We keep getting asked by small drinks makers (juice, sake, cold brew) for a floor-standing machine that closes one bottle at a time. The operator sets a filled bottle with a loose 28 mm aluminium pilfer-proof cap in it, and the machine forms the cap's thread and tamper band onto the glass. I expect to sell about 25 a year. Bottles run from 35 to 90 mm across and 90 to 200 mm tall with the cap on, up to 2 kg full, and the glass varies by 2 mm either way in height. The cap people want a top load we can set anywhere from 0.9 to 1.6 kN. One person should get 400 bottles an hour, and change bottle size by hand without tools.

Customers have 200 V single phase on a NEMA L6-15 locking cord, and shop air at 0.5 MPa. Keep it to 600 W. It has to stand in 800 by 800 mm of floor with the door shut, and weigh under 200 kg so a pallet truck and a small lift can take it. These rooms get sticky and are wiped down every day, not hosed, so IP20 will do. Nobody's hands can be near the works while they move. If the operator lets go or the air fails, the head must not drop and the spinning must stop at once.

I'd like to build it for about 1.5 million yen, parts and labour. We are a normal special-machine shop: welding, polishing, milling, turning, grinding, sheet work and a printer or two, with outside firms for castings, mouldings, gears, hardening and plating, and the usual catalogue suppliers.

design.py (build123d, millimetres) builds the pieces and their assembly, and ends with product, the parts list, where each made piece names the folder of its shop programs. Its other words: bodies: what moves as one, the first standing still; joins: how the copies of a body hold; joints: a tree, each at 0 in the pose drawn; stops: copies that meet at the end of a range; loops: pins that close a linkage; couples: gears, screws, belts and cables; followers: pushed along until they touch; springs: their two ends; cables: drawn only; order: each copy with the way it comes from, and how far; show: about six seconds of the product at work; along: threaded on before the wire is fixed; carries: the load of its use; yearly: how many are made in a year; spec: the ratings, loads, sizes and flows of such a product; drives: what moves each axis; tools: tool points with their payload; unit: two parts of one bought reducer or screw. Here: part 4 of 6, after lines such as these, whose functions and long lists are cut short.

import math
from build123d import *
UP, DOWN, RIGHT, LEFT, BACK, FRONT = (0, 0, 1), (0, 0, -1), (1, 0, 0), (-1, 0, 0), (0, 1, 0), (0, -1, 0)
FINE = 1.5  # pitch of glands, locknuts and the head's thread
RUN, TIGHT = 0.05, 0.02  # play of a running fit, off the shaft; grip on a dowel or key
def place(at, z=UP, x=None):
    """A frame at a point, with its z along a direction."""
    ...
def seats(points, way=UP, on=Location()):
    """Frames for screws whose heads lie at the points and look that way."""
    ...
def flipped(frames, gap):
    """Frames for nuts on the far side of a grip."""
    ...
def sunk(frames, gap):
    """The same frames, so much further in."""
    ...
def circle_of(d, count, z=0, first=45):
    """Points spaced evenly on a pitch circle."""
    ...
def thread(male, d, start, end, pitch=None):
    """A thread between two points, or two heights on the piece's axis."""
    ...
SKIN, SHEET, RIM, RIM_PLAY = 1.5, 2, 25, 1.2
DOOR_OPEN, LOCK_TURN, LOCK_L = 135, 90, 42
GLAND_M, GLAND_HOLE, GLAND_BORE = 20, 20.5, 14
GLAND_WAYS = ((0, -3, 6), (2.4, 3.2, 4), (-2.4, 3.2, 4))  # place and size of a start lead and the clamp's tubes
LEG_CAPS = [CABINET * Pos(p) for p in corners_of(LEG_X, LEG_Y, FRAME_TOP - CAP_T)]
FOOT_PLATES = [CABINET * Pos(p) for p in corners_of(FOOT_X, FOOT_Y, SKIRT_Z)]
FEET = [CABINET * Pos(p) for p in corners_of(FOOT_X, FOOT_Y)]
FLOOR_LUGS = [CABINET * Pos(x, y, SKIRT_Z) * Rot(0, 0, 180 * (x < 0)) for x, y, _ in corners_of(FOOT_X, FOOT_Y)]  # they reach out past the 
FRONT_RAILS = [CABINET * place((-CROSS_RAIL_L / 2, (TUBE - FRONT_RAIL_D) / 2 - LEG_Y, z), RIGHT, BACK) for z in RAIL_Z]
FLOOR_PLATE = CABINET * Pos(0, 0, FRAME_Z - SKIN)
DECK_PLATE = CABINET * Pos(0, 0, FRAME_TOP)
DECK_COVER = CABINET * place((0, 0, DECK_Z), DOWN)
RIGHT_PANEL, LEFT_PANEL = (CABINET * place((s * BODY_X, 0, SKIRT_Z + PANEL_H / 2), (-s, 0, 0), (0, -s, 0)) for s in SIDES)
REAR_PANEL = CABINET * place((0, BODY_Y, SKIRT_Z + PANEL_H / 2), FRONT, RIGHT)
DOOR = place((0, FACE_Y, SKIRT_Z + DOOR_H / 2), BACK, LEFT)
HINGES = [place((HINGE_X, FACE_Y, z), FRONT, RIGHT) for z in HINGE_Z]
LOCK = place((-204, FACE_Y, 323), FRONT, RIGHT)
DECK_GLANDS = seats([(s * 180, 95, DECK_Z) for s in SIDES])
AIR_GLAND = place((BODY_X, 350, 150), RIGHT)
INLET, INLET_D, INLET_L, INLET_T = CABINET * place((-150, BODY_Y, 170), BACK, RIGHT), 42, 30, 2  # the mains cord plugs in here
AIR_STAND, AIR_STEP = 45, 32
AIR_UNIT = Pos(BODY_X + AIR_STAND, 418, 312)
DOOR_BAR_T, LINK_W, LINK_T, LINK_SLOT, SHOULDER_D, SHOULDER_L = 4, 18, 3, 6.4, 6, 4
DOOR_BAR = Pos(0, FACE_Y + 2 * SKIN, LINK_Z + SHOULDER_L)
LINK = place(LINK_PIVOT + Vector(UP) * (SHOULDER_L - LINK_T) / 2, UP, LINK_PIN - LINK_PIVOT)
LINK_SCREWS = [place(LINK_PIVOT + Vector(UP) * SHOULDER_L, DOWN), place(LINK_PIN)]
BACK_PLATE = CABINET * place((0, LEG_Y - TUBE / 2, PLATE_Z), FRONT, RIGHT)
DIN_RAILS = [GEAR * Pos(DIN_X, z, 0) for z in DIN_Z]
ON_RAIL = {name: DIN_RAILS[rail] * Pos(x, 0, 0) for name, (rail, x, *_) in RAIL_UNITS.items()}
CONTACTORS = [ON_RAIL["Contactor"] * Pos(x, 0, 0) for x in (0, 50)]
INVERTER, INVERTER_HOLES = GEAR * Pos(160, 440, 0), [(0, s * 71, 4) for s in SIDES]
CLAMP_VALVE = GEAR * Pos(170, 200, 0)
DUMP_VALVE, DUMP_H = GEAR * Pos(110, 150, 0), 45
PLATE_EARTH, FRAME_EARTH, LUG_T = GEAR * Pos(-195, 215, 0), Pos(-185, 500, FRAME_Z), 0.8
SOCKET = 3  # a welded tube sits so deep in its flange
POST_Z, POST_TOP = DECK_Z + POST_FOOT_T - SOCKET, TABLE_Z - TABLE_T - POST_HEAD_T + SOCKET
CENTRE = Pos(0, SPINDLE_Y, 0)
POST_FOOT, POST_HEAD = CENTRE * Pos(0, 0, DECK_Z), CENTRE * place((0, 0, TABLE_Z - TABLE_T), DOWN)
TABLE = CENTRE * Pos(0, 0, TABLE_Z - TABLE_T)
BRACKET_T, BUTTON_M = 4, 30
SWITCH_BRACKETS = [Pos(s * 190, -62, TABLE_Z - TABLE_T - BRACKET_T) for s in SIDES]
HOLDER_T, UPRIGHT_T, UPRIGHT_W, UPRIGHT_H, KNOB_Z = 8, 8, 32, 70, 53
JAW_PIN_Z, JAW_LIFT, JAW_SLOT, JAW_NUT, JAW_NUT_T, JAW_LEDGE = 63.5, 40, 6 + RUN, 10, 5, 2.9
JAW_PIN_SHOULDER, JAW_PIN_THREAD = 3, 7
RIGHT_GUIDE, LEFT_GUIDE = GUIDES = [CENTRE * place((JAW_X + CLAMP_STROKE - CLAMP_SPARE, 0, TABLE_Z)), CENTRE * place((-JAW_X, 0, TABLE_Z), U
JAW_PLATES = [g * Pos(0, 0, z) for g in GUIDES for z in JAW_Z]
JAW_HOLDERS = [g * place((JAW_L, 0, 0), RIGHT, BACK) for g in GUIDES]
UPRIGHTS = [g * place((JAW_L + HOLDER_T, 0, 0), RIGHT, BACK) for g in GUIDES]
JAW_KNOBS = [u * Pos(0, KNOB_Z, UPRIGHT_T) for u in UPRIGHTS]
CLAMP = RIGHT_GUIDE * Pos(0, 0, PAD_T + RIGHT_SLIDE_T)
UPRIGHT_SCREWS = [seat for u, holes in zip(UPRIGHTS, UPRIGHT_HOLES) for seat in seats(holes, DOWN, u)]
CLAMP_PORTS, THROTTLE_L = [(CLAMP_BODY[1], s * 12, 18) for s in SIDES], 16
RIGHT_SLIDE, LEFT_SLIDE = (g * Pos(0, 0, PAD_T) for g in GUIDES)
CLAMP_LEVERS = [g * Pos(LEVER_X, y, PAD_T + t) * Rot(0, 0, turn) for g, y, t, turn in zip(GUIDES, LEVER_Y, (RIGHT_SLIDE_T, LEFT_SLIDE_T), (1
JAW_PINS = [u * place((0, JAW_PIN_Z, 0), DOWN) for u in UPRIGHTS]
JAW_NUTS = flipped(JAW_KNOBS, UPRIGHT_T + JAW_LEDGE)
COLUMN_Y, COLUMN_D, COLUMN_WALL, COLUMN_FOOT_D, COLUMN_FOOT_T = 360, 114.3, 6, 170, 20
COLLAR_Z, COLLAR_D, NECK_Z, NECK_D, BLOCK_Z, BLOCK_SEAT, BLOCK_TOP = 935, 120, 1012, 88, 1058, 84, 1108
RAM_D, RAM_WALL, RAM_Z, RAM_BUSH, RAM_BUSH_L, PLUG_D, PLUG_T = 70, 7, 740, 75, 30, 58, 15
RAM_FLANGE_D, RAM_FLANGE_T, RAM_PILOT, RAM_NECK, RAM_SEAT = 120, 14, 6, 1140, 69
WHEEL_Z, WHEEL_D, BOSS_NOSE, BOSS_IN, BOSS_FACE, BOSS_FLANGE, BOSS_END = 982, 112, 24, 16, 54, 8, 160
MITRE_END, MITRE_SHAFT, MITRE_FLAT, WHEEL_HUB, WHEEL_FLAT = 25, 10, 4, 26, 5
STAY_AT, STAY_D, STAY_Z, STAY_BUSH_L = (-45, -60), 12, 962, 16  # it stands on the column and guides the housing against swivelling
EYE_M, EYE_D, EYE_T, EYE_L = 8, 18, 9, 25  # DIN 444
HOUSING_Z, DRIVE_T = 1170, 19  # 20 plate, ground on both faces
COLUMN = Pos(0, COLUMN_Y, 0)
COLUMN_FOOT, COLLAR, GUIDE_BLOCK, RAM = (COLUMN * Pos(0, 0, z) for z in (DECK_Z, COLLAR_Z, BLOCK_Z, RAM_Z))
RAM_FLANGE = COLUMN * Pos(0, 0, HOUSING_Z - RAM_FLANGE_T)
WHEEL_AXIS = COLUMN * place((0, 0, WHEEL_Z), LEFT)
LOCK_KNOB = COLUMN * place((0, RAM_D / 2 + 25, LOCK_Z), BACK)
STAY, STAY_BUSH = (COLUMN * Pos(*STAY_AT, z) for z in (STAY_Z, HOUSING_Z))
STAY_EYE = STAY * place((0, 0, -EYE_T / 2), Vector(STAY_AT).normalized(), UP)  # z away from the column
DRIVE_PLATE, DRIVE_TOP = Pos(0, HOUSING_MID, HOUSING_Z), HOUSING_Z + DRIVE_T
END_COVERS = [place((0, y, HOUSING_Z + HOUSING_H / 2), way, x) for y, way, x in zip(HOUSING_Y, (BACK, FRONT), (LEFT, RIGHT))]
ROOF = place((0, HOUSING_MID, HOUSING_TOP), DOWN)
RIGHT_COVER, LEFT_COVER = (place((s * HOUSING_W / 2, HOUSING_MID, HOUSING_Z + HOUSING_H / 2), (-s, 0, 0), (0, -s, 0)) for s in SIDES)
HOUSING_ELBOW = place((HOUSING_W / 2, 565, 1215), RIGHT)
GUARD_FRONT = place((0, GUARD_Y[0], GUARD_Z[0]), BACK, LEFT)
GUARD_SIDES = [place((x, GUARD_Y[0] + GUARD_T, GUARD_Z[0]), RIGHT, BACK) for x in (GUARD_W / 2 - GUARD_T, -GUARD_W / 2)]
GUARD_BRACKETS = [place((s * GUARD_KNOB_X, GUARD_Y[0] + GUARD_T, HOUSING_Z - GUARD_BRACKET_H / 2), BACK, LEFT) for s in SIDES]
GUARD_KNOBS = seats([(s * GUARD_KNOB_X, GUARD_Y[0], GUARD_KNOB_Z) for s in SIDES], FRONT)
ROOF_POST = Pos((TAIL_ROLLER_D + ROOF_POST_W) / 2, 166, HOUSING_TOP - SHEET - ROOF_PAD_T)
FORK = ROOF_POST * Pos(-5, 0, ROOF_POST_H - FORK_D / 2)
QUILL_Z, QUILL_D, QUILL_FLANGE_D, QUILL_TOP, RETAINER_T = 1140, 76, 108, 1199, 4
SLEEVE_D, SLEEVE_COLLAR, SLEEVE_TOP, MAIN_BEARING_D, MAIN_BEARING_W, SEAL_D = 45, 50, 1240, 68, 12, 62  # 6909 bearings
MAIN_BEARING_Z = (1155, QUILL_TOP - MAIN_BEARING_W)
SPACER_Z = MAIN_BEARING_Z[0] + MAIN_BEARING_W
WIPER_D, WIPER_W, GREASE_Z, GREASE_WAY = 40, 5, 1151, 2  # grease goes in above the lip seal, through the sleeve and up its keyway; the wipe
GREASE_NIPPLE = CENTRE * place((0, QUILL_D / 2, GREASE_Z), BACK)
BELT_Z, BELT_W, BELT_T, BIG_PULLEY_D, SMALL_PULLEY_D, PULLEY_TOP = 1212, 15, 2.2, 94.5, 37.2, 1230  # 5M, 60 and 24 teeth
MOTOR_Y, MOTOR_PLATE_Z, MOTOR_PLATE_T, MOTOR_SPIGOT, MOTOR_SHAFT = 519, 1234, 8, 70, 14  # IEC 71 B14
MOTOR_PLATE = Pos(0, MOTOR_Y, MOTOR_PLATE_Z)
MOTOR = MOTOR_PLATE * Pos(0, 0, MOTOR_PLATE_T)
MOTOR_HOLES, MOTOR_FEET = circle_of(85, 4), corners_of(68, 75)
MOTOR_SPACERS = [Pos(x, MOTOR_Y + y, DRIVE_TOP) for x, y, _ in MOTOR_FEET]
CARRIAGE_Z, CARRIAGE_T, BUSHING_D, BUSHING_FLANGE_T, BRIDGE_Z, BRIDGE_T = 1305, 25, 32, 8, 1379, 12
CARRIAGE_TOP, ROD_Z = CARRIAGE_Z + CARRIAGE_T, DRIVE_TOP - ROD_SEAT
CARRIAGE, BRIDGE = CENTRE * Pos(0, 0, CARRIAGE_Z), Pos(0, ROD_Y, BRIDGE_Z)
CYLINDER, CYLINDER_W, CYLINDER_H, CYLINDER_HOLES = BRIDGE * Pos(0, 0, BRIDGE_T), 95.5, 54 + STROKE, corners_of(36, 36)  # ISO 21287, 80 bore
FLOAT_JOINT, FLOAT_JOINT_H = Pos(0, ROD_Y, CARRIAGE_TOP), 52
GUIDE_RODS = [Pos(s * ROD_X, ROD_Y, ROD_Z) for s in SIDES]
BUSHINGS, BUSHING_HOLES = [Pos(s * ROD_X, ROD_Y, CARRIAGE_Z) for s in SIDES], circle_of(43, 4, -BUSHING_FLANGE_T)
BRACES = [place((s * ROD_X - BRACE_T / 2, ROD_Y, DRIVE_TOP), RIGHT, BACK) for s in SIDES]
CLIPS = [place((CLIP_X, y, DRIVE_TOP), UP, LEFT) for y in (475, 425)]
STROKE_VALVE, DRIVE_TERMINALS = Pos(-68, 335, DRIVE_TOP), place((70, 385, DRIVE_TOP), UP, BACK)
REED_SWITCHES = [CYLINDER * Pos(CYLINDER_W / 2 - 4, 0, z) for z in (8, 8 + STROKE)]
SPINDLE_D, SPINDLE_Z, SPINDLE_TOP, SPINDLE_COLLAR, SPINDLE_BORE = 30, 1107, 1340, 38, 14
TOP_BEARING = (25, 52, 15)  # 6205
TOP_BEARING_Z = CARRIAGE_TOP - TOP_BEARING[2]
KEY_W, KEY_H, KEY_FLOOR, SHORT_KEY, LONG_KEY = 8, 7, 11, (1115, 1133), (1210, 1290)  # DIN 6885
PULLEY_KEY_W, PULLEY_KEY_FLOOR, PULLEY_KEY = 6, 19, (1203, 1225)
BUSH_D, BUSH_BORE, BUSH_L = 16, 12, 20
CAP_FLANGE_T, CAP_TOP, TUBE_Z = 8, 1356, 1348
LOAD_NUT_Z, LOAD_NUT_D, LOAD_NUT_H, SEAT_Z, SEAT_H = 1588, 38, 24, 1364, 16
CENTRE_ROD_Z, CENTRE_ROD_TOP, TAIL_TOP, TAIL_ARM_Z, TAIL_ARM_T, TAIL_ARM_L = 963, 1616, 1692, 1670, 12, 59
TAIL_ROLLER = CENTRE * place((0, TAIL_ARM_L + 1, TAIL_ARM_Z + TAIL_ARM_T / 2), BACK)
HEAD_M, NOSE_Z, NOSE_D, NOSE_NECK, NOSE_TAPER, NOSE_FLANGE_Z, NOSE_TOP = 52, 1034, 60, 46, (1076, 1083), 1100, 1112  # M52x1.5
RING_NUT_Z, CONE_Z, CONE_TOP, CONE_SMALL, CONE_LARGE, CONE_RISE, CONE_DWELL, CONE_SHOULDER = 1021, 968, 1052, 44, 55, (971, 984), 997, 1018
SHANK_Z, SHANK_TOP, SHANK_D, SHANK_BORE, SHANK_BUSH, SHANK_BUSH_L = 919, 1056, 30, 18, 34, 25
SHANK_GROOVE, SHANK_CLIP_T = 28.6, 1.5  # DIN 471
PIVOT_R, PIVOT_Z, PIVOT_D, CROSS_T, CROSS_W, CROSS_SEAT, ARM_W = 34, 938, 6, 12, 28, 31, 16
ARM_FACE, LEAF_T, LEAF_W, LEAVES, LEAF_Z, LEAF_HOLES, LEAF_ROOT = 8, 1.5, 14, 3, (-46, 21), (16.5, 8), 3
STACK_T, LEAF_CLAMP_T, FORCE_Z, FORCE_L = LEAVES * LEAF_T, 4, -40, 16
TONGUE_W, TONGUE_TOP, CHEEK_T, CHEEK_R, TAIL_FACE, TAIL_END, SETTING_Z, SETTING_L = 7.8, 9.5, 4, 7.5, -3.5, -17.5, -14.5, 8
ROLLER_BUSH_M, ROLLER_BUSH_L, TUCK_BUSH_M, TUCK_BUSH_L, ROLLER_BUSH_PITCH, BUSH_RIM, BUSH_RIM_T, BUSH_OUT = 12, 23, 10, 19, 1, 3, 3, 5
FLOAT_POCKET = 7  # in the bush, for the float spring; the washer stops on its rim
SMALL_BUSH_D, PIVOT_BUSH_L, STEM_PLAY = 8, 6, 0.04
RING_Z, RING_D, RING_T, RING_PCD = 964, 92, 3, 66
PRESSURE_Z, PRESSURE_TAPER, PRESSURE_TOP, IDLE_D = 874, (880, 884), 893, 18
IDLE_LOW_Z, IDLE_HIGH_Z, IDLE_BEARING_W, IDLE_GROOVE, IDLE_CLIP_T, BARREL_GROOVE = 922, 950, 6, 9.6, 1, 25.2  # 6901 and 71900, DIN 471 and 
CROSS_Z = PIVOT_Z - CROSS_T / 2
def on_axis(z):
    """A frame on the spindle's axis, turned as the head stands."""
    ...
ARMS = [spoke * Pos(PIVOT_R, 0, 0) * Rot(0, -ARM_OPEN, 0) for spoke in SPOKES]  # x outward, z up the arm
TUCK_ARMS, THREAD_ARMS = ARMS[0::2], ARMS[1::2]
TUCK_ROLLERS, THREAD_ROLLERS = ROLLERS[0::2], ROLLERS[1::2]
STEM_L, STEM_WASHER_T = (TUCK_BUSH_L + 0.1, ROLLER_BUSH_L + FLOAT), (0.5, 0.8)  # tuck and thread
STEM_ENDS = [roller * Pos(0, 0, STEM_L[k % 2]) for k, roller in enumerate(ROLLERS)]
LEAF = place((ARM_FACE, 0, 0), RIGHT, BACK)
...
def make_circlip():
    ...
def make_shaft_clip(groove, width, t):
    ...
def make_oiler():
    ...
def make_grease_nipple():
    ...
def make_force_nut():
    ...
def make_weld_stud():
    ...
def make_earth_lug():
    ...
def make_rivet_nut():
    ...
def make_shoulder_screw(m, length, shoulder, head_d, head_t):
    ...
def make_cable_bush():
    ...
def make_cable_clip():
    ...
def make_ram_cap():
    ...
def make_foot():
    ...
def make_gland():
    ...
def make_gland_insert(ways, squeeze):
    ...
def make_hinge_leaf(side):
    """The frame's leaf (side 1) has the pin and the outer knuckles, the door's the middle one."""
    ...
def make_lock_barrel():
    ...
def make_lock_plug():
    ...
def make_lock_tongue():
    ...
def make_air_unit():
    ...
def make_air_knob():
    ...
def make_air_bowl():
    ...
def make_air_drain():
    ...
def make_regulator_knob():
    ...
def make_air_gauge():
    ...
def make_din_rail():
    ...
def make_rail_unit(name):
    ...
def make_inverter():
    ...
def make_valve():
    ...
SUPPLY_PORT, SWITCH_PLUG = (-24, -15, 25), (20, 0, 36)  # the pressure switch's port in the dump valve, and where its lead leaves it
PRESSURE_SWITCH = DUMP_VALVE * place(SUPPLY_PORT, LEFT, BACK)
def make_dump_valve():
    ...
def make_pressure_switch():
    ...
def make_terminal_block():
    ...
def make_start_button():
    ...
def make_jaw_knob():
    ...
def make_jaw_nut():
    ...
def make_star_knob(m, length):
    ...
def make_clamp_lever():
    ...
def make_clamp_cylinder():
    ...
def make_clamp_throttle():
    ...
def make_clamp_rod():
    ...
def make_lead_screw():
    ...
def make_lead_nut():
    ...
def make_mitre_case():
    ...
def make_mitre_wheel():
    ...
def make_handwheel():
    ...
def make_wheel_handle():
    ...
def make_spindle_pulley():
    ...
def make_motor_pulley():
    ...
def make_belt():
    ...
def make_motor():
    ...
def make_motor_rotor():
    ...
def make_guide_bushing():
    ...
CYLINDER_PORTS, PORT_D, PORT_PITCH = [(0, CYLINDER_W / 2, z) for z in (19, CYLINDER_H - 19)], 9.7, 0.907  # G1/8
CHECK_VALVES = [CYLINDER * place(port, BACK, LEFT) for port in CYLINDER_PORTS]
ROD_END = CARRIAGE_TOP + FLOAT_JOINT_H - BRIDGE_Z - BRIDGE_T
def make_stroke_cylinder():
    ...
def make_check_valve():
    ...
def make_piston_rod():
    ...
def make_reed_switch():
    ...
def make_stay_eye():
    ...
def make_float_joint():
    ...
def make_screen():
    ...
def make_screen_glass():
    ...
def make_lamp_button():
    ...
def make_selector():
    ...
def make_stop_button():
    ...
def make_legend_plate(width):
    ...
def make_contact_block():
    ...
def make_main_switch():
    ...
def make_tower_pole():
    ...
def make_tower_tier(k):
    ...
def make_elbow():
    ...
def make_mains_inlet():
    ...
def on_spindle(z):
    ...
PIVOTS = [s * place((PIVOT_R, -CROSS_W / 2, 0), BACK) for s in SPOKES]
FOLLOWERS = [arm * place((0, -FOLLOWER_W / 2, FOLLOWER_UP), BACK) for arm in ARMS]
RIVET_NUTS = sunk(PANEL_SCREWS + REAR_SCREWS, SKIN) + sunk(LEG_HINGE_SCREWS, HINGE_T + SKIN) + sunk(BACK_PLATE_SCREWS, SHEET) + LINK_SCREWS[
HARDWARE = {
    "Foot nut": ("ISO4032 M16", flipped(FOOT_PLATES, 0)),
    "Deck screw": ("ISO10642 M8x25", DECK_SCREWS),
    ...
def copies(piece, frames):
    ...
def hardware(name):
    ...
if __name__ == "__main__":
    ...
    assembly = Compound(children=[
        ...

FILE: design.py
        *copies(make_front_rail(), FRONT_RAILS),  # Front rail
        *copies(make_foot_plate(), FOOT_PLATES),  # Foot plate
        *copies(make_floor_lug(), FLOOR_LUGS),  # Floor lug
        *copies(make_leg_cap(), LEG_CAPS),  # Leg cap
        FLOOR_PLATE * make_floor_plate(),  # Floor plate-1
        *copies(make_rivet_nut(), RIVET_NUTS),  # Rivet nut
        *copies(make_foot(), FEET),  # Foot
        DECK_PLATE * make_deck_plate(),  # Deck plate-1
        DECK_COVER * make_deck_cover(),  # Deck cover-1
        RIGHT_PANEL * make_right_panel(),  # Right panel-1
        LEFT_PANEL * make_left_panel(),  # Left panel-1
        REAR_PANEL * make_rear_panel(),  # Rear panel-1
        DOOR * make_door(),  # Door-1
        DOOR_BAR * make_door_bar(),  # Door bar-1
        LINK * make_door_stay(),  # Door stay-1
        *copies(make_shoulder_screw(4, 10, SHOULDER_L, 11, 3), LINK_SCREWS),  # Shoulder screw
        *copies(make_hinge_leaf(1), HINGES),  # Frame leaf
        *copies(make_hinge_leaf(-1), HINGES),  # Door leaf
        LOCK * make_lock_barrel(),  # Lock barrel-1
        LOCK * make_lock_plug(),  # Lock plug-1
        LOCK * Pos(0, 0, -LOCK_L - 3) * make_lock_tongue(),  # Lock tongue-1
        *copies(make_gland(), [*DECK_GLANDS, AIR_GLAND]),  # Gland
        DECK_GLANDS[0] * make_gland_insert(GLAND_WAYS, 0.9),  # Right insert-1
        DECK_GLANDS[1] * make_gland_insert(GLAND_WAYS[:1], 1.4),  # Left insert-1
        *copies(make_thin_nut(GLAND_M, 26), flipped([AIR_GLAND, LOCK, HOUSING_ELBOW], SKIN) + flipped([BOX_ELBOW], SHEET)),  # Gland nut
        AIR_UNIT * make_air_unit(),  # Air unit-1
        AIR_UNIT * Pos(0, -AIR_STEP, 26) * make_air_knob(),  # Air knob-1
        AIR_UNIT * Pos(0, AIR_STEP, -22) * make_air_bowl(),  # Air bowl-1
        AIR_UNIT * Pos(0, AIR_STEP, -96) * make_air_drain(),  # Air drain-1
        AIR_UNIT * Pos(0, AIR_STEP, 26) * make_regulator_knob(),  # Regulator knob-1
        AIR_UNIT * place((20, AIR_STEP, 2), RIGHT) * make_air_gauge(),  # Air gauge-1
        BACK_PLATE * make_back_plate(),  # Back plate-1
        *copies(make_din_rail(), DIN_RAILS),  # Mounting rail
        ON_RAIL["Breaker"] * make_rail_unit("Breaker"),  # Breaker-1
        ON_RAIL["Noise filter"] * make_rail_unit("Noise filter"),  # Noise filter-1
        ON_RAIL["Power supply"] * make_rail_unit("Power supply"),  # Power supply-1
        *copies(make_rail_unit("Contactor"), CONTACTORS),  # Contactor
        ON_RAIL["Safety relay"] * make_rail_unit("Safety relay"),  # Safety relay-1
        ON_RAIL["Controller"] * make_rail_unit("Controller"),  # Controller-1
        ON_RAIL["Terminal strip"] * make_rail_unit("Terminal strip"),  # Terminal strip-1
        *copies(make_ring(8, 4.3, LUG_T), EARTHS),  # Earth washer
        *copies(make_weld_stud(), EARTH_STUDS),  # Earth stud
        *copies(make_earth_lug(), sunk(EARTHS, -LUG_T)),  # Earth lug
        *copies(make_cable_bush(), CABLE_BUSHES),  # Cable bush
        INVERTER * make_inverter(),  # Inverter-1
        *copies(make_valve(), [CLAMP_VALVE, STROKE_VALVE]),  # Valve
        DUMP_VALVE * make_dump_valve(),  # Dump valve-1
        PRESSURE_SWITCH * make_pressure_switch(),  # Pressure switch-1
        INLET * make_mains_inlet(),  # Mains inlet-1

        POST_FOOT * make_post_foot(),  # Post foot-1
        on_spindle(POST_Z) * make_post_tube(),  # Post tube-1
        POST_HEAD * make_post_head(),  # Post head-1
        TABLE * make_table(),  # Table-1
        *copies(make_switch_bracket(), SWITCH_BRACKETS),  # Switch bracket
        *copies(make_start_button(), [b * Pos(0, 0, BRACKET_T) for b in SWITCH_BRACKETS]),  # Start button
        *copies(make_thin_nut(BUTTON_M, 36), flipped(SWITCH_BRACKETS, 0)),  # Button nut
        RIGHT_GUIDE * make_right_pad(),  # Right pad-1
        LEFT_GUIDE * make_left_pad(),  # Left pad-1
        RIGHT_SLIDE * make_right_slide(),  # Right slide-1
        LEFT_SLIDE * make_left_slide(),  # Left slide-1
        CLAMP * make_clamp_cylinder(),  # Clamp cylinder-1
        CLAMP * make_clamp_rod(),  # Clamp rod-1
        *copies(make_clamp_throttle(), seats(CLAMP_PORTS, RIGHT, CLAMP)),  # Clamp throttle
        *copies(make_upright(), UPRIGHTS),  # Upright
        *copies(make_jaw_holder(), JAW_HOLDERS),  # Jaw holder
        *copies(make_jaw_plate(), JAW_PLATES),  # Jaw plate
        *copies(make_jaw_knob(), JAW_KNOBS),  # Jaw knob
        *copies(make_shoulder_screw(5, JAW_PIN_THREAD, JAW_PIN_SHOULDER, JAW_NUT, 4.5), JAW_PINS),  # Jaw pin
        *copies(make_jaw_nut(), JAW_NUTS),  # Jaw nut
        *copies(make_clamp_lever(), CLAMP_LEVERS),  # Clamp lever

        COLUMN_FOOT * make_column_foot(),  # Column foot-1
        COLUMN_FOOT * Pos(0, 0, COLUMN_FOOT_T - SOCKET) * make_column_tube(),  # Column tube-1
        COLLAR * make_column_collar(),  # Column collar-1
        *copies(make_ring(RAM_BUSH, RAM_D, RAM_BUSH_L), [COLUMN * Pos(0, 0, z - RAM_BUSH_L) for z in (COLLAR_Z, BLOCK_TOP)]),  # Ram bush
        GUIDE_BLOCK * make_guide_block(),  # Guide block-1
        LOCK_KNOB * make_star_knob(8, 25),  # Lock knob-1
        RAM * make_ram(),  # Ram-1
        RAM * make_ram_plug(),  # Ram plug-1
        RAM_FLANGE * make_ram_flange(),  # Ram flange-1
        COLUMN * Pos(0, 0, HOUSING_Z + RAM_PILOT) * make_ram_cap(),  # Ram cap-1
        RAM * make_lead_nut(),  # Lead nut-1
        COLUMN_FOOT * make_lead_screw(),  # Lead screw-1
        COLUMN_FOOT * make_inner_ring("6002"),  # Foot bearing inner-1
        COLUMN_FOOT * make_outer_ring("6002"),  # Foot bearing outer-1
        WHEEL_AXIS * make_mitre_case(),  # Mitre case-1
        *copies(make_mitre_wheel(), [WHEEL_AXIS, COLUMN * place((0, 0, WHEEL_Z), DOWN)]),  # Mitre wheel
        WHEEL_AXIS * make_wheel_boss(),  # Wheel boss-1
        *copies(make_ring(BUSH_D, BUSH_BORE, BUSH_L), [WHEEL_AXIS * Pos(0, 0, z) for z in (MITRE_END + 3, BOSS_END - BUSH_L)]),  # Boss bush
        WHEEL_AXIS * make_wheel_shaft(),  # Wheel shaft-1
        WHEEL_AXIS * make_handwheel(),  # Handwheel-1
        WHEEL_AXIS * Pos(-36, 0, BOSS_END + WHEEL_HUB + 4) * make_wheel_handle(),  # Wheel handle-1
        STAY * make_stay_rod(),  # Stay rod-1
        STAY_EYE * make_stay_eye(),  # Stay eye-1
        STAY_BUSH * make_ring(BUSH_D, BUSH_BORE, STAY_BUSH_L),  # Stay bush-1

        DRIVE_PLATE * make_drive_plate(),  # Drive plate-1
        *copies(make_end_cover(), END_COVERS),  # End cover
        ROOF * make_roof(),  # Roof-1
        RIGHT_COVER * make_right_cover(),  # Right cover-1
        LEFT_COVER * make_left_cover(),  # Left cover-1
        ROOF_POST * make_roof_post(),  # Roof post-1
        ROOF_POST * make_roof_pad(),  # Roof pad-1
        FORK * make_fork(),  # Fork-1
        *copies(make_guard_bracket(), GUARD_BRACKETS),  # Guard bracket
        GUARD_FRONT * make_guard_front(),  # Guard front-1
        *copies(make_guard_side(), GUARD_SIDES),  # Guard side
        *copies(make_star_knob(6, 12), GUARD_KNOBS),  # Guard knob
        *copies(make_elbow(), [HOUSING_ELBOW, BOX_ELBOW]),  # Conduit elbow
        on_spindle(QUILL_Z) * make_bearing_housing(),  # Bearing housing-1
        on_spindle(QUILL_TOP) * make_retainer(),  # Retainer-1
        on_spindle(QUILL_Z + 1) * make_ring(SEAL_D, SLEEVE_COLLAR, 7),  # Lip seal-1
        GREASE_NIPPLE * make_grease_nipple(),  # Grease nipple-1
        on_spindle(QUILL_Z) * make_ring(WIPER_D, SPINDLE_D - RUN, WIPER_W),  # Wiper-1
        *copies(make_inner_ring("6909"), map(on_spindle, MAIN_BEARING_Z)),  # Main bearing inner
        *copies(make_outer_ring("6909"), map(on_spindle, MAIN_BEARING_Z)),  # Main bearing outer
        on_spindle(SPACER_Z) * make_inner_spacer(),  # Inner spacer-1
        on_spindle(SPACER_Z) * make_outer_spacer(),  # Outer spacer-1
        on_spindle(QUILL_Z) * make_drive_sleeve(),  # Drive sleeve-1
        CENTRE * place((-PULLEY_KEY_FLOOR, 0, PULLEY_KEY[0]), UP, LEFT) * make_key(PULLEY_KEY_W, PULLEY_KEY_W, PULLEY_KEY),  # Pulley key-1
        on_spindle(BELT_Z) * make_spindle_pulley(),  # Spindle pulley-1
        on_spindle(PULLEY_TOP) * make_locknut(SLEEVE_D, 65, 56, 10),  # Sleeve locknut-1
        on_spindle(BELT_Z) * make_belt(),  # Belt-1
        *copies(make_motor_spacer(), MOTOR_SPACERS),  # Motor spacer
        MOTOR_PLATE * make_motor_plate(),  # Motor plate-1
        MOTOR * make_motor(),  # Motor-1
        MOTOR * make_motor_rotor(),  # Motor rotor-1
        Pos(0, MOTOR_Y, BELT_Z) * make_motor_pulley(),  # Motor pulley-1
        *copies(make_guide_rod(), GUIDE_RODS),  # Guide rod
        BRIDGE * make_bridge(),  # Bridge-1
        *copies(make_brace(), BRACES),  # Brace
        *copies(make_cable_clip(), CLIPS),  # Cable clip
        CYLINDER * make_stroke_cylinder(),  # Stroke cylinder-1
        CYLINDER * make_piston_rod(),  # Piston rod-1
        *copies(make_check_valve(), CHECK_VALVES),  # Check valve
        *copies(make_reed_switch(), REED_SWITCHES),  # Reed switch
        FLOAT_JOINT * make_float_joint(),  # Floating joint-1
        CARRIAGE * make_carriage(),  # Carriage-1
        *copies(make_guide_bushing(), BUSHINGS),  # Guide bushing
        on_spindle(TOP_BEARING_Z) * make_inner_ring("6205"),  # Top bearing inner-1
        on_spindle(TOP_BEARING_Z) * make_outer_ring("6205"),  # Top bearing outer-1
        on_spindle(CARRIAGE_TOP) * make_locknut(TOP_BEARING[0], 38, 32, 7),  # Spindle locknut-1
        on_spindle(SPINDLE_Z) * make_spindle(),  # Spindle-1
        *copies(make_ring(BUSH_D, BUSH_BORE, BUSH_L), map(on_spindle, (SPINDLE_Z, SPINDLE_TOP - BUSH_L))),  # Rod bush
        CENTRE * Pos(KEY_FLOOR, 0, SHORT_KEY[0]) * make_key(KEY_W, KEY_H, SHORT_KEY),  # Short key-1
        CENTRE * Pos(KEY_FLOOR, 0, LONG_KEY[0]) * make_key(KEY_W, KEY_H, LONG_KEY),  # Long key-1
        on_spindle(NOSE_TOP) * make_spindle_flange(),  # Spindle flange-1
        on_spindle(NOSE_Z) * make_spindle_nose(),  # Spindle nose-1
        on_spindle(CARRIAGE_TOP) * make_bearing_cap(),  # Bearing cap-1
        on_spindle(TUBE_Z) * make_spring_tube(),  # Spring tube-1
        on_spindle(SEAT_Z) * make_spring_seat(),  # Spring seat-1
        on_spindle(SEAT_Z + SEAT_H) * make_load_spring(),  # Load spring-1
        on_spindle(LOAD_NUT_Z) * make_load_nut(),  # Load nut-1
        on_spindle(CENTRE_ROD_Z) * make_centre_rod(),  # Centre rod-1
        on_spindle(TAIL_ARM_Z) * make_tail_arm(),  # Tail arm-1
        TAIL_ROLLER * Pos(0, 0, -1) * make_ring(8, 5, 1),  # Tail shim-1
        TAIL_ROLLER * make_inner_ring("625"),  # Tail roller inner-1
        TAIL_ROLLER * make_outer_ring("625"),  # Tail roller outer-1

        on_axis(RING_NUT_Z) * make_ring_nut(),  # Ring nut-1
        on_axis(CONE_Z) * make_cone_cam(),  # Cone cam-1
        *copies(make_ring(SHANK_BUSH, SHANK_D, SHANK_BUSH_L), map(on_axis, (CONE_Z, CONE_TOP - SHANK_BUSH_L))),  # Shank bush
        DRIVE_KEY * make_drive_key(),  # Drive key-1
        OILER * make_oiler(),  # Oiler-1
        on_axis(CONE_TOP) * make_shaft_clip(SHANK_GROOVE, 3.5, SHANK_CLIP_T),  # Shank clip-1
        on_axis(SHANK_Z) * make_shank(),  # Shank-1
        on_axis(CROSS_Z) * make_cross(),  # Cross-1
        *copies(make_ring(6, 3.2, RING_Z - CROSS_Z - CROSS_T), seats(circle_of(RING_PCD, 4, CROSS_T), UP, on_axis(CROSS_Z))),  # Ring spacer
        on_axis(RING_Z) * make_guard_ring(),  # Guard ring-1
        on_axis(PRESSURE_TOP) * make_idle_shaft(),  # Idle shaft-1
        on_axis(PRESSURE_Z) * make_pressure_block(),  # Pressure block-1
        on_axis(IDLE_LOW_Z) * make_inner_ring("6901"),  # Idle bearing inner-1
        on_axis(IDLE_LOW_Z) * make_outer_ring("6901"),  # Idle bearing outer-1
        on_axis(IDLE_HIGH_Z) * make_inner_ring("71900"),  # Thrust bearing inner-1
        on_axis(IDLE_HIGH_Z) * make_outer_ring("71900"),  # Thrust bearing outer-1
        on_axis(IDLE_HIGH_Z + IDLE_BEARING_W) * make_shaft_clip(IDLE_GROOVE, 1.8, IDLE_CLIP_T),  # Idle clip-1
        on_axis(IDLE_LOW_Z - 1.2) * make_circlip(),  # Circlip-1
        *copies(make_pivot_pin(), PIVOTS),  # Pivot pin
        *copies(make_lever(), ARMS),  # Lever
        *copies(make_ring(SMALL_BUSH_D, PIVOT_D, PIVOT_BUSH_L), [arm * place((0, -PIVOT_BUSH_L / 2, 0), BACK) for arm in ARMS]),  # Pivot bush
        *copies(make_ring(SMALL_BUSH_D, PIVOT_D, CHEEK_T), [arm * place((0, y, 0), BACK) for arm in ARMS for y in (ARM_W / 2 - CHEEK_T, -ARM_W / 2)]),  # Cheek bush
        *copies(make_inner_ring("624"), FOLLOWERS),  # Follower inner
        *copies(make_outer_ring("624"), FOLLOWERS),  # Follower outer
        *copies(make_return_spring(), RETURN_SPRINGS),  # Return spring
        *copies(make_leaf(), [arm * LEAF * Pos(0, 0, k * LEAF_T) for arm in ARMS for k in range(LEAVES)]),  # Leaf
        *copies(make_leaf_clamp(), [arm * LEAF * Pos(0, 0, STACK_T) for arm in ARMS]),  # Leaf clamp
        *copies(make_force_nut(), [arm * LEAF_TIP * Pos(0, 0, STACK_T) for arm in TUCK_ARMS]),  # Force nut
        *copies(make_roller_holder(), THREAD_ARMS),  # Roller holder
        *copies(make_tuck_holder(), TUCK_ARMS),  # Tuck holder

        *copies(make_roller_bush(), THREAD_ROLLERS),  # Roller bush
        *copies(make_tuck_bush(), TUCK_ROLLERS),  # Tuck bush
        *copies(make_tuck_roller(), TUCK_ROLLERS),  # Tuck roller
        *copies(make_thread_roller(), THREAD_ROLLERS),  # Thread roller
        *copies(make_float_spring(), [r * Pos(0, 0, ROLLER_BUSH_L - FLOAT_POCKET) for r in THREAD_ROLLERS]),  # Float spring
        *copies(make_ring(9, 3.2, STEM_WASHER_T[1]), STEM_ENDS[1::2]),  # Roller washer
        *copies(make_ring(8, 3.2, STEM_WASHER_T[0]), STEM_ENDS[0::2]),  # Tuck washer

        POLE_FOOT * make_pole_foot(),  # Pole foot-1
        POLE * Pos(0, 0, POLE_Z) * make_pole_tube(),  # Pole tube-1
        POLE_HEAD * make_pole_head(),  # Pole head-1
        BOX * make_control_box(),  # Control box-1
        LID * make_box_lid(),  # Box lid-1
        SCREEN * make_screen(),  # Touch panel-1
        SCREEN * make_screen_glass(),  # Panel glass-1
        LAMP_BUTTONS[0] * make_lamp_button(),  # Power button-1
        LAMP_BUTTONS[1] * make_lamp_button(),  # Ready button-1
        *copies(make_selector(), SELECTORS),  # Selector
        STOP_BUTTON * make_stop_button(),  # Stop button-1
        *copies(make_contact_block(), OPERATORS),  # Contact block
        *copies(make_legend_plate(38), LEGENDS),  # Legend plate
        *copies(make_legend_plate(28), LAMP_LEGENDS),  # Lamp legend
        MAIN_SWITCH * make_main_switch(),  # Main switch-1
        *copies(make_terminal_block(), [BOX_TERMINALS, DRIVE_TERMINALS]),  # Terminal block
        TOWER * make_tower_pole(),  # Tower pole-1
        TOWER * make_tower_tier(0),  # Green tier-1
        TOWER * make_tower_tier(1),  # Red tier-1
        TOWER * make_tower_tier(2),  # Tower cap-1

        *hardware("Foot nut"),  # Foot nut
        *hardware("Deck screw"),  # Deck screw
        *hardware("Panel screw"),  # Panel screw
        *hardware("Rear screw"),  # Rear screw
        *hardware("Inlet screw"),  # Inlet screw
        *hardware("Inlet nut"),  # Inlet nut
        *hardware("Door screw"),  # Door screw
        *hardware("Door nut"),  # Door nut
        *hardware("Hinge screw"),  # Hinge screw
        *hardware("Door stay nut"),  # Door stay nut
        *hardware("Tongue screw"),  # Tongue screw
        *hardware("Air screw"),  # Air screw
        *hardware("Air nut"),  # Air nut
        *hardware("Back plate screw"),  # Back plate screw
        *hardware("Plate nut"),  # Plate nut
        *hardware("Rail screw"),  # Rail screw
        *hardware("Earth nut"),  # Earth nut
        *hardware("Earth screw"),  # Earth screw
        *hardware("Inverter screw"),  # Inverter screw
        *hardware("Clamp valve screw"),  # Clamp valve screw
        *hardware("Dump valve screw"),  # Dump valve screw
        *hardware("Post screw"),  # Post screw
        *hardware("Post seal"),  # Post seal
        *hardware("Column seal"),  # Column seal
        *hardware("Pole seal"),  # Pole seal
        *hardware("Table screw"),  # Table screw
        *hardware("Bracket screw"),  # Bracket screw
        *hardware("Guide pin"),  # Guide pin
        *hardware("Pad pin"),  # Pad pin
        *hardware("Jaw screw"),  # Jaw screw
        *hardware("Upright screw"),  # Upright screw
        *hardware("Clamp screw"),  # Clamp screw
        *hardware("Column screw"),  # Column screw
        *hardware("Block screw"),  # Block screw
        *hardware("Boss screw"),  # Boss screw
        *hardware("Wheel screw"),  # Wheel screw
        *hardware("Lead nut screw"),  # Lead nut screw
        *hardware("Lead screw nut"),  # Lead screw nut
        *hardware("Ram screw"),  # Ram screw
        *hardware("Stay screw"),  # Stay screw
        *hardware("Stay washer"),  # Stay washer
        *hardware("Low cover screw"),  # Low cover screw
        *hardware("Top cover screw"),  # Top cover screw
        *hardware("Hood nut"),  # Hood nut
        *hardware("Guard screw"),  # Guard screw
        *hardware("Retainer screw"),  # Retainer screw
        *hardware("Low rod screw"),  # Low rod screw
        *hardware("Top rod screw"),  # Top rod screw
        *hardware("Low brace screw"),  # Low brace screw
        *hardware("Top brace screw"),  # Top brace screw
        *hardware("Clip screw"),  # Clip screw
        *hardware("Cylinder screw"),  # Cylinder screw
        *hardware("Stroke valve screw"),  # Stroke valve screw
        *hardware("Drive terminal screw"),  # Drive terminal screw
        *hardware("Motor screw"),  # Motor screw
        *hardware("Motor washer"),  # Motor washer
        *hardware("Motor bolt"),  # Motor bolt
        *hardware("Pulley screw"),  # Pulley screw
        *hardware("Bushing screw"),  # Bushing screw
        *hardware("Joint nut"),  # Joint nut
        *hardware("Cap screw"),  # Cap screw
        *hardware("Nose stud"),  # Nose stud
        *hardware("Stud locknut"),  # Stud locknut
        *hardware("Stud nut"),  # Stud nut
        *hardware("Cross pin"),  # Cross pin
        *hardware("Load nut screw"),  # Load nut screw
        *hardware("Tail rod"),  # Tail rod
        *hardware("Tail nut"),  # Tail nut
        *hardware("Tail screw"),  # Tail screw
        *hardware("Pivot clip"),  # Pivot clip
        *hardware("Follower pin"),  # Follower pin
        *hardware("Cross dowel"),  # Cross dowel
        *hardware("Setting screw"),  # Setting screw
        *hardware("Force screw"),  # Force screw
        *hardware("Leaf nut"),  # Leaf nut
        *hardware("Force locknut"),  # Force locknut
        *hardware("Bush screw"),  # Bush screw
        *hardware("Drive key screw"),  # Drive key screw
        *hardware("Leaf screw"),  # Leaf screw
        *hardware("Roller screw"),  # Roller screw
        *hardware("Ring screw"),  # Ring screw
        *hardware("Pole screw"),  # Pole screw
        *hardware("Box screw"),  # Box screw
        *hardware("Lid screw"),  # Lid screw
        *hardware("Box nut"),  # Box nut
        *hardware("Screen screw"),  # Screen screw
        *hardware("Tower screw"),  # Tower screw
        *hardware("Switch screw"),  # Switch screw
        *hardware("Terminal stud"),  # Terminal stud
        *hardware("Terminal nut"),  # Terminal nut
    ])


def every(name, count=None):
    """The names of a piece's copies."""
    return [f"{name}-{k + 1}" for k in range(count or len(HARDWARE[name][1]))]


def one(*names):
    return [f"{name}-1" for name in names]


def xyz(frame, *point):
    return [round(v, 3) for v in (frame * Pos(*point) if point else frame).position]


def axis_of(frame, way=UP):
    return [round(v, 6) for v in (frame * Pos(way)).position - frame.position]


def made(material, finish, *names, **more):
    return {name: {"folder": name.lower().replace(" ", "_"), "material": material, "finish": finish, **more} for name in names}


def bought(name, finish, material, grams=None, threads=None, **more):
    return {"bought": name, "finish": finish, "material": material, **({"grams": grams} if grams else {}), **({"threads": threads} if threads else {}), **more}


def sockets(points, way, m, depth):
    """The tapped holes of a bought unit."""
    return [thread(False, m, p, Vector(p) + Vector(way) * depth) for p in points]


def bearing(piece, name):
    return {f"{piece} {ring}": {"bought": name, "finish": "steel", "material": "bearing steel 100Cr6"} for ring in ("inner", "outer")}


SS, ALU, BRONZE, STEEL, PA, PC = "stainless steel 304", "aluminium 6061-T6", "phosphor bronze", "steel C45", "PA6-GF30", "PC"
MIRROR, SATIN, DARK, BLACK, GREY, CREAM = "chrome", "stainless steel", "blackened steel", "black plastic", "light grey plastic", "#f1efd6 plastic"
AIR_SET = "air set G1/4: filter regulator with gauge and lockable shut-off valve"
TOWER_UNIT, MITRE = "signal tower light 24 V 2 W, red and green", "mitre gearbox 1:1 with hollow shafts"
LEAD_SET, LOCK_SET, HINGE_SET = "lead screw Tr20x4 with flanged bronze nut", "quarter-turn cam lock M20", "butt hinge 50 x 40"
MOTOR_SET, WHEEL_SET = "three-phase motor 200 V 400 W, 4 poles, IEC 71 B14, with spring-applied brake 24 V 20 W 4 N m", "disc handwheel 112 with revolving handle"
STROKE_SET, CLAMP_SET = "compact air cylinder ISO 21287 80 x 60", "guided air cylinder 12 x 40"
SCREEN_SET = "touch panel 4.5 inch 24 V 4 W"
OPERATOR_THREAD = [thread(True, 22, 0, -12, 1)]

PIECES = {
    **made(SS, SATIN, "Leg", "Hinge leg", "Side rail", "Rear rail", "Front rail", "Foot plate", "Leg cap", "Floor plate", "Post head", "Table", "Switch bracket",
           "Jaw holder", "Upright", "Left slide", "Right slide", "Ram plug", "Ram flange", "Wheel boss", "Wheel shaft", "Drive plate", "End cover", "Roof",
           "Roof post", "Fork", "Guard bracket", "Retainer", "Inner spacer", "Outer spacer", "Motor plate", "Motor spacer", "Bridge", "Bearing cap",
           "Spindle flange", "Centre rod", "Tail arm", "Guard ring", "Pivot pin", "Pole head", "Control box", "Box lid", "Rear panel", "Ram",
           "Back plate", "Door bar", "Door stay", "Roof pad", "Leaf clamp", "Floor lug"),
    **made(SS, SATIN, "Return spring", "Float spring"),  # hard-drawn 302 wire
    **made("spring steel", "zinc steel", "Load spring"),  # oil-tempered chrome-silicon wire
    **made(SS, MIRROR, "Deck cover", "Right panel", "Left panel", "Door", "Right cover", "Left cover", "Post foot", "Post tube", "Column foot", "Column tube",
           "Column collar", "Pole foot", "Pole tube"),
    **made(SS, SATIN, "Spindle", threads=SPINDLE_THREADS),
    **made(SS, SATIN, "Spindle nose", threads=NOSE_THREADS),
    **made(SS, SATIN, "Ring nut", threads=RING_NUT_THREADS),
    **made(SS, SATIN, "Spring tube", threads=SPRING_TUBE_THREADS),
    **made(SS, SATIN, "Idle shaft", threads=IDLE_THREADS),
    **made("stainless steel 420", SATIN, "Tuck roller", "Thread roller"),
    **made("stainless steel 420", SATIN, "Pressure block", threads=PRESSURE_THREADS),
    **made("stainless spring steel 301", SATIN, "Leaf"),
    **made("mild steel S235", "zinc steel", "Deck plate"),
    **made("hardened shaft steel", MIRROR, "Guide rod"),
    **made(STEEL, DARK, "Stay rod", "Shank", "Cross", "Lever", "Roller holder", "Tuck holder"),
    **made(STEEL, DARK, "Load nut", threads=LOAD_NUT_THREADS),
    **made("case-hardening steel 16MnCr5", DARK, "Cone cam", threads=CONE_THREADS),
    **made(BRONZE, "bronze", "Drive sleeve", threads=SLEEVE_THREADS),
    **made(BRONZE, "bronze", "Bearing housing", "Spring seat", "Drive key"),
    **made(BRONZE, "bronze", "Roller bush", threads=ROLLER_BUSH_THREADS),
    **made(BRONZE, "bronze", "Tuck bush", threads=TUCK_BUSH_THREADS),
    **made(ALU, "aluminium", "Guide block", "Carriage", "Brace"),
    **made("acetal (POM)", CREAM, "Jaw plate", "Left pad", "Right pad"),
    **made(PC, "clear", "Guard front", "Guard side"),
    **{name: {"bought": designation, "finish": SATIN} for name, (designation, _) in HARDWARE.items()},  # stainless, A2-70
    **{name: {"bought": HARDWARE[name][0], "finish": DARK} for name in ("Tail rod", "Nose stud", "Stud locknut")},  # class 8.8
    **{name: {"bought": HARDWARE[name][0], "finish": SATIN, "material": "stainless steel 420"}  # the hardened grade, which clinches into stainless sheet
       for name in ("Plate nut", "Hood nut", "Box nut", "Terminal stud")},
    **{name: {"bought": HARDWARE[name][0], "finish": "black rubber", "material": "rubber NBR"} for name in ("Post seal", "Column seal", "Pole seal")},
    "Earth stud": bought("weld stud ISO 13918 PT M4x10", SATIN, SS, threads=[thread(True, 4, 10, 1)]),
    "Rivet nut": bought("blind rivet nut M4 with flush head", SATIN, SS, threads=[thread(False, 4, -3.5, -10.5)]),
    "Shoulder screw": bought("shoulder screw 6x4 with thread M4x10", "zinc steel", "alloy steel 42CrMo4", threads=[thread(True, 4, 0, -10)]),
    "Cable bush": bought("cable bushing grommet for a 36 mm hole", BLACK, "PA6"),
    "Cable clip": bought("cable P-clip 16 mm", BLACK, "PA6"),
    "Ram cap": bought("ribbed tube plug for a 56 mm bore", "black rubber", "TPE"),
    "Foot": bought("levelling foot M16 x 56", SATIN, SS, threads=[thread(True, 16, 30, 95)]),
    "Frame leaf": bought(HINGE_SET, SATIN, SS),
    "Door leaf": bought(HINGE_SET, SATIN, SS),
    "Lock barrel": bought(LOCK_SET, MIRROR, "zinc", threads=[thread(True, GLAND_M, 0, 1 - LOCK_L, FINE)]),
    "Lock plug": bought(LOCK_SET, MIRROR, "zinc", threads=[thread(False, 5, -LOCK_L - 3, 7 - LOCK_L)]),
    "Lock tongue": bought("cam lock tongue 40 mm", "zinc steel", "mild steel S235"),
    "Gland": bought("cable gland M20x1.5", BLACK, PA, threads=[thread(True, GLAND_M, 0, -9, FINE)]),
    "Right insert": bought("sealing insert for an M20 gland, ways 6, 4 and 4", "black rubber", "rubber NBR"),
    "Left insert": bought("sealing insert for an M20 gland, one way of 6", "black rubber", "rubber NBR"),
    "Gland nut": bought("gland locknut M20x1.5", "zinc steel", "brass C360", threads=[thread(False, GLAND_M, 0, 5, FINE)]),
    "Air unit": bought(AIR_SET, "aluminium", ALU, 380),
    "Air knob": bought(AIR_SET, "#b3161c plastic", PA, 40),
    "Air bowl": bought(AIR_SET, "aluminium", ALU, 70),
    "Air drain": bought(AIR_SET, BLACK, PA),
    "Regulator knob": bought(AIR_SET, GREY, PA),
    "Air gauge": bought(AIR_SET, MIRROR, ALU, 40),
    "Mounting rail": bought("DIN rail 35 x 7.5", "zinc steel", "mild steel S235"),
    "Breaker": bought("earth-leakage breaker 2 poles 10 A 30 mA, DIN rail clip", GREY, PA, 220),
    "Noise filter": bought("mains noise filter 250 V 10 A, DIN rail clip", "aluminium", PA, 250),
    "Power supply": bought("power supply 200 V to 24 V 60 W, DIN rail clip", "dark grey plastic", PA, 330),
    "Contactor": bought("contactor 9 A with 24 V coil, DIN rail clip", GREY, PA, 260),
    "Safety relay": bought("two-hand and emergency stop safety relay 24 V with six safe outputs, feedback loop and an enabling input, DIN rail clip", "yellow plastic", PA, 200),
    "Controller": bought("programmable controller 24 V, 16 inputs and 14 outputs of 0.5 A in separate groups, DIN rail clip", "dark grey plastic", PA, 550),
    "Terminal strip": bought("terminal blocks 2.5 mm2 with earth terminal, DIN rail clip", "grey plastic", PA, 120),
    "Inverter": bought("frequency inverter 200 V 0.4 kW with DC braking and two-channel safe torque off", "dark grey plastic", PA, 900),
    "Valve": bought("5/2 solenoid air valve 24 V 1 W with lamp and surge diode, spring return, on a sub-base with through supply, silencers and push-in fittings", GREY, ALU, 95),
    "Dump valve": bought("two-channel monitored 3/2 safety exhaust valve 24 V 2 x 1 W, G1/4, with G1/8 gauge port on the supply side, silencer and push-in fittings", GREY, ALU, 480,
                         [thread(False, PORT_D, SUPPLY_PORT, Vector(SUPPLY_PORT) + Vector(RIGHT) * 8, PORT_PITCH)]),
    "Pressure switch": bought("pressure switch G1/8 with plug, its contact open below 0.4 MPa", GREY, "brass C360", 90, [thread(True, PORT_D, 0, -6, PORT_PITCH)]),
    "Earth washer": bought("toothed lock washer DIN 6798 M4", SATIN, SS),
    "Earth lug": bought("crimp ring lug M4 for the earth wire", "steel", "copper"),
    "Mains inlet": bought("flanged locking mains inlet socket NEMA L6-15, 250 V 15 A with earth", BLACK, PA, 60),
    "Start button": bought("optical touch button switch 24 V with field cover, M30", BLACK, PA, 160, [thread(True, BUTTON_M, 0, -13, FINE)]),
    "Button nut": bought("locknut M30x1.5", SATIN, SS, threads=[thread(False, BUTTON_M, 0, 5, FINE)]),
    "Clamp cylinder": bought(CLAMP_SET, "aluminium", ALU, 260, sockets(CLAMP_PORTS, LEFT, 5, 5)),
    "Clamp throttle": bought("meter-out speed controller M5 with push-in fitting 4", GREY, "brass C360", 9, [thread(True, 5, 0, -3.5)]),
    "Clamp rod": bought(CLAMP_SET, "aluminium", STEEL, 130, sockets([at for at, _ in under(UPRIGHT_SCREWS[:2], CLAMP, UPRIGHT_T)], RIGHT, 4, 8)),
    "Jaw pin": bought("shoulder screw 6x3 with thread M5x7", SATIN, SS, threads=[thread(True, 5, 0, -JAW_PIN_THREAD)]),
    "Jaw nut": bought("square nut DIN 557 M6", SATIN, SS, threads=[thread(False, 6, 0, JAW_NUT_T)]),
    "Jaw knob": bought("knurled knob screw M6x16", BLACK, PA, threads=[thread(True, 6, 0, -HOLDER_T - UPRIGHT_T)]),
    "Clamp lever": bought("adjustable clamp lever M6x20", "#f26a12 paint", "zinc", threads=[thread(True, 6, 0, -20)]),
    "Ram bush": bought("wrapped bronze bush 70x75x30 with PTFE lining", "bronze", BRONZE),
    "Boss bush": bought("sintered bronze bush 12x16x20", "bronze", "sintered bronze"),
    "Rod bush": bought("sintered bronze bush 12x16x20", "bronze", "sintered bronze"),
    "Shank bush": bought("wrapped bronze bush 30x34x25", "bronze", BRONZE),
    "Pivot bush": bought("sintered bronze bush 6x8x6", "bronze", "sintered bronze"),
    "Cheek bush": bought("sintered bronze bush 6x8x4", "bronze", "sintered bronze"),
    "Force nut": bought("flat knurled nut M4, 16 x 4", DARK, STEEL, threads=[thread(False, 4, 0, 4)]),
    "Lock knob": bought("star knob screw M8x25 with brass tip", BLACK, PA, threads=[thread(True, 8, 0, -25)]),
    "Guard knob": bought("star knob screw M6x12", BLACK, PA, threads=[thread(True, 6, 0, -12)]),
    "Lead screw": bought(LEAD_SET, "steel", STEEL, threads=[thread(True, 12, 0, -16)]),
    "Lead nut": bought(LEAD_SET, "bronze", BRONZE),
    "Mitre case": bought(MITRE, "aluminium", ALU),
    "Mitre wheel": bought(MITRE, "steel", STEEL),
    "Handwheel": bought(WHEEL_SET, "aluminium", ALU, threads=sockets([(14, 0, BOSS_END + 8)], LEFT, 5, 8)),
    "Wheel handle": bought(WHEEL_SET, "dark grey plastic", PA),
    "Roller washer": bought("large washer ISO 7093 M3", SATIN, SS),
    "Tuck washer": bought("plain washer M3, 3.2x8x0.5", SATIN, SS),
    "Tail shim": bought("shim washer DIN 988 5x8x1", SATIN, SS),
    "Ring spacer": bought("spacer tube 3.2x6x20", DARK, STEEL),
    "Conduit elbow": bought("conduit elbow fitting M20x1.5", BLACK, PA, threads=[thread(True, GLAND_M, 0, -10, FINE)]),
    "Lip seal": bought("radial shaft seal 50x62x7", "black rubber", "rubber NBR"),
    "Wiper": bought("rod wiper seal 30x40x5 in a metal case", "black rubber", "rubber NBR"),
    **bearing("Foot bearing", "BEARING 6002"), **bearing("Idle bearing", "BEARING 6901"), **bearing("Top bearing", "BEARING 6205"),
    **bearing("Follower", "BEARING 624"), **bearing("Tail roller", "BEARING 625"),
    **bearing("Main bearing", "sealed ball bearing 6909, 45x68x12"), **bearing("Thrust bearing", "angular contact ball bearing 71900, 10x22x6"),
    "Pulley key": bought("parallel key DIN 6885 6x6x22", "steel", STEEL),
    "Short key": bought("parallel key DIN 6885 8x7x18", "steel", STEEL),
    "Long key": bought("parallel key DIN 6885 8x7x80", "steel", STEEL),
    "Spindle pulley": bought("timing pulley 5M, 60 teeth", "aluminium", ALU),
    "Motor pulley": bought("timing pulley 5M, 24 teeth", "aluminium", ALU, threads=sockets([(-14, 0, 21.5)], RIGHT, 5, 7)),
    "Belt": bought("endless timing belt HTD 1050-5M-15", "black rubber", "rubber CR"),
    "Sleeve locknut": bought("self-locking bearing nut M45x1.5, size KM9", "steel", STEEL, threads=[thread(False, SLEEVE_D, 0, 10, FINE)]),
    "Spindle locknut": bought("self-locking bearing nut M25x1.5, size KM5", "steel", STEEL, threads=[thread(False, TOP_BEARING[0], 0, 7, FINE)]),
    "Motor": bought(MOTOR_SET, "grey paint", "aluminium A380", 6400, sockets(MOTOR_HOLES, UP, 6, 11)),
    "Motor rotor": bought(MOTOR_SET, "steel", STEEL, 1900),
    "Stroke cylinder": bought(STROKE_SET, "aluminium", ALU, 1420,
                              sockets(CYLINDER_HOLES, UP, 10, 17) + [thread(False, PORT_D, p, Vector(p) + Vector(FRONT) * 8, PORT_PITCH) for p in CYLINDER_PORTS]),
    "Check valve": bought("pilot check valve G1/8 with meter-out speed controller, manual release and push-in tee", GREY, "brass C360", 40, [thread(True, PORT_D, 0, -6, PORT_PITCH)]),
    "Piston rod": bought(STROKE_SET, "steel", STEEL, 270, [thread(False, 12, ROD_END, ROD_END + 20)]),
    "Reed switch": bought("reed switch sensor 24 V with groove clip", BLACK, PA),
    "Stay eye": bought("eye bolt DIN 444 B M8x25", SATIN, SS, threads=[thread(True, EYE_M, -EYE_D / 2, -EYE_L)]),
    "Stay bush": bought("sintered bronze bush 12x16x16", "bronze", "sintered bronze"),
    "Floating joint": bought("floating joint M12", "steel", STEEL, threads=[thread(True, 12, 0, -CARRIAGE_T - 13), thread(True, 12, FLOAT_JOINT_H, FLOAT_JOINT_H + 15)]),
    "Guide bushing": bought("flanged housing 20x32x80 with two PTFE-lined plain bushes", "steel", STEEL, 330),
    "Oiler": bought("drive-in ball oiler DIN 3410 F 8", SATIN, SS),
    "Grease nipple": bought("grease nipple DIN 71412 A M6", SATIN, SS, threads=[thread(True, 6, 0, -4)]),
    "Shank clip": bought("external circlip DIN 471 30", DARK, "spring steel", flexible=True),
    "Idle clip": bought("external circlip DIN 471 10", DARK, "spring steel", flexible=True),
    "Circlip": bought("internal circlip DIN 472 24", DARK, "spring steel", flexible=True),
    "Touch panel": bought(SCREEN_SET, "#26262b plastic", PC, 220, sockets(SCREEN_HOLES, UP, 3, 5)),
    "Panel glass": bought(SCREEN_SET, "#77786f plastic", "glass"),
    "Power button": bought("lit push button 22 mm, white", "white plastic", PC, threads=OPERATOR_THREAD),
    "Ready button": bought("lit push button 22 mm, blue", "#b4bdf5 plastic", PC, threads=OPERATOR_THREAD),
    "Selector": bought("selector operator 22 mm", BLACK, PA, threads=OPERATOR_THREAD),
    "Stop button": bought("emergency stop mushroom operator 22 mm", "#8e1218 plastic", PA, threads=OPERATOR_THREAD),
    "Contact block": bought("switch contact block 24 V with ring nut M22", "dark grey plastic", PA, 35, [thread(False, 22, -SKIN, -14, 1)]),
    "Legend plate": bought("self-adhesive legend plate 38 x 9", "white plastic", PC),
    "Lamp legend": bought("self-adhesive legend plate 28 x 9", "white plastic", PC),
    "Main switch": bought("main switch 2 poles 250 V 16 A", BLACK, PA, 50),
    "Terminal block": bought(f"terminal block 1.5 mm2, {TERMINAL_WAYS} ways in two rows, pitch {TERMINAL_PITCH}", BLACK, PA, 40),
    "Tower pole": bought(TOWER_UNIT, "#dcdde0 plastic", PC, 170),
    "Green tier": bought(TOWER_UNIT, "#45b56c plastic", PC, 25),
    "Red tier": bought(TOWER_UNIT, "#c4201b plastic", PC, 25),
    "Tower cap": bought(TOWER_UNIT, "white plastic", PC),
}

BODIES = {
    "frame": one("Deck plate"),
    "door": [*one("Door", "Door bar", "Lock barrel", "Shoulder screw", "Door stay nut"), *every("Door leaf", 2), *every("Door screw"), *every("Door nut"),
             "Gland nut-2", *[f"{name}-3" for name in ("Earth stud", "Earth washer", "Earth lug", "Earth nut")]],
    "door stay": one("Door stay"),
    "lock": one("Lock plug", "Lock tongue", "Tongue screw"),
    "right guide": [*one("Right slide", "Clamp cylinder"), *every("Clamp screw"), *every("Clamp throttle", 2)],
    "right jaw": [*one("Clamp rod", "Upright", "Jaw pin", "Jaw nut"), *every("Upright screw")[:2]],
    "right jaw holder": ["Jaw holder-1", *every("Jaw plate", 2), *every("Jaw screw")[:4]],
    "right jaw knob": ["Jaw knob-1"],
    "left guide": ["Left slide-1", "Upright-2", "Jaw pin-2", "Jaw nut-2", *every("Upright screw")[2:]],
    "left jaw holder": ["Jaw holder-2", *every("Jaw plate", 4)[2:], *every("Jaw screw")[4:]],
    "left jaw knob": ["Jaw knob-2"],
    "right lever": ["Clamp lever-1"],
    "left lever": ["Clamp lever-2"],
    "lock knob": one("Lock knob"),
    "handwheel": one("Wheel shaft", "Handwheel", "Wheel handle", "Wheel screw", "Mitre wheel"),
    "lead screw": [*one("Lead screw", "Foot bearing inner", "Lead screw nut"), "Mitre wheel-2"],
    "housing": [*one("Ram", "Ram plug", "Ram flange", "Lead nut", "Stay bush", "Drive plate", "Roof", "Right cover", "Left cover", "Roof post", "Fork",
                     "Guard front", "Conduit elbow", "Bearing housing", "Retainer", "Lip seal", "Outer spacer", "Belt", "Motor plate", "Motor", "Bridge", "Stroke cylinder",
                     "Roof pad", "Ram cap", "Grease nipple"),
                "Gland nut-3", "Earth washer-5", "Earth lug-5", "Valve-2", "Terminal block-2", *every("Motor spacer", 4),
                *[copy for name in ("End cover", "Guard bracket", "Guard side", "Guard knob", "Main bearing outer", "Guide rod", "Brace", "Reed switch", "Cable clip", "Check valve") for copy in every(name, 2)],
                *[copy for name in ("Lead nut screw", "Ram screw", "Low cover screw", "Top cover screw", "Hood nut", "Guard screw",
                                    "Retainer screw", "Low rod screw", "Low brace screw", "Top brace screw", "Clip screw", "Earth screw",
                                    "Top rod screw", "Cylinder screw", "Stroke valve screw", "Drive terminal screw", "Motor screw", "Motor washer", "Motor bolt") for copy in every(name)]],
    "rotor": one("Motor rotor", "Motor pulley", "Pulley screw"),
    "sleeve": [*one("Drive sleeve", "Inner spacer", "Pulley key", "Spindle pulley", "Sleeve locknut", "Wiper"), *every("Main bearing inner", 2)],
    "carriage": [*one("Carriage", "Piston rod", "Floating joint", "Joint nut", "Top bearing outer", "Bearing cap", "Spring tube", "Load nut", "Load nut screw", "Load spring"),
                 *every("Guide bushing", 2), *every("Bushing screw"), *every("Cap screw")],
    "spindle": [*one("Spindle", "Top bearing inner", "Spindle locknut", "Short key", "Long key", "Spindle flange", "Spindle nose", "Ring nut", "Cone cam", "Drive key", "Oiler"),
                *every("Rod bush", 2), *every("Shank bush", 2), *every("Nose stud"), *every("Stud locknut"), *every("Stud nut"), *every("Drive key screw")],
    "centre rod": [*one("Centre rod", "Cross pin", "Spring seat", "Tail rod", "Tail arm", "Tail shim", "Tail screw", "Tail roller inner"), *every("Tail nut")],
    "tail roller": one("Tail roller outer"),
    "carrier": [*one("Shank", "Cross", "Cross dowel", "Guard ring", "Idle bearing outer", "Thrust bearing outer", "Circlip", "Shank clip"),
                *[copy for name in ("Ring spacer", "Ring screw", "Pivot pin", "Pivot clip", "Return spring") for copy in every(name, 4)]],
    "idle shaft": one("Idle shaft", "Pressure block", "Idle bearing inner", "Thrust bearing inner", "Idle clip"),
}
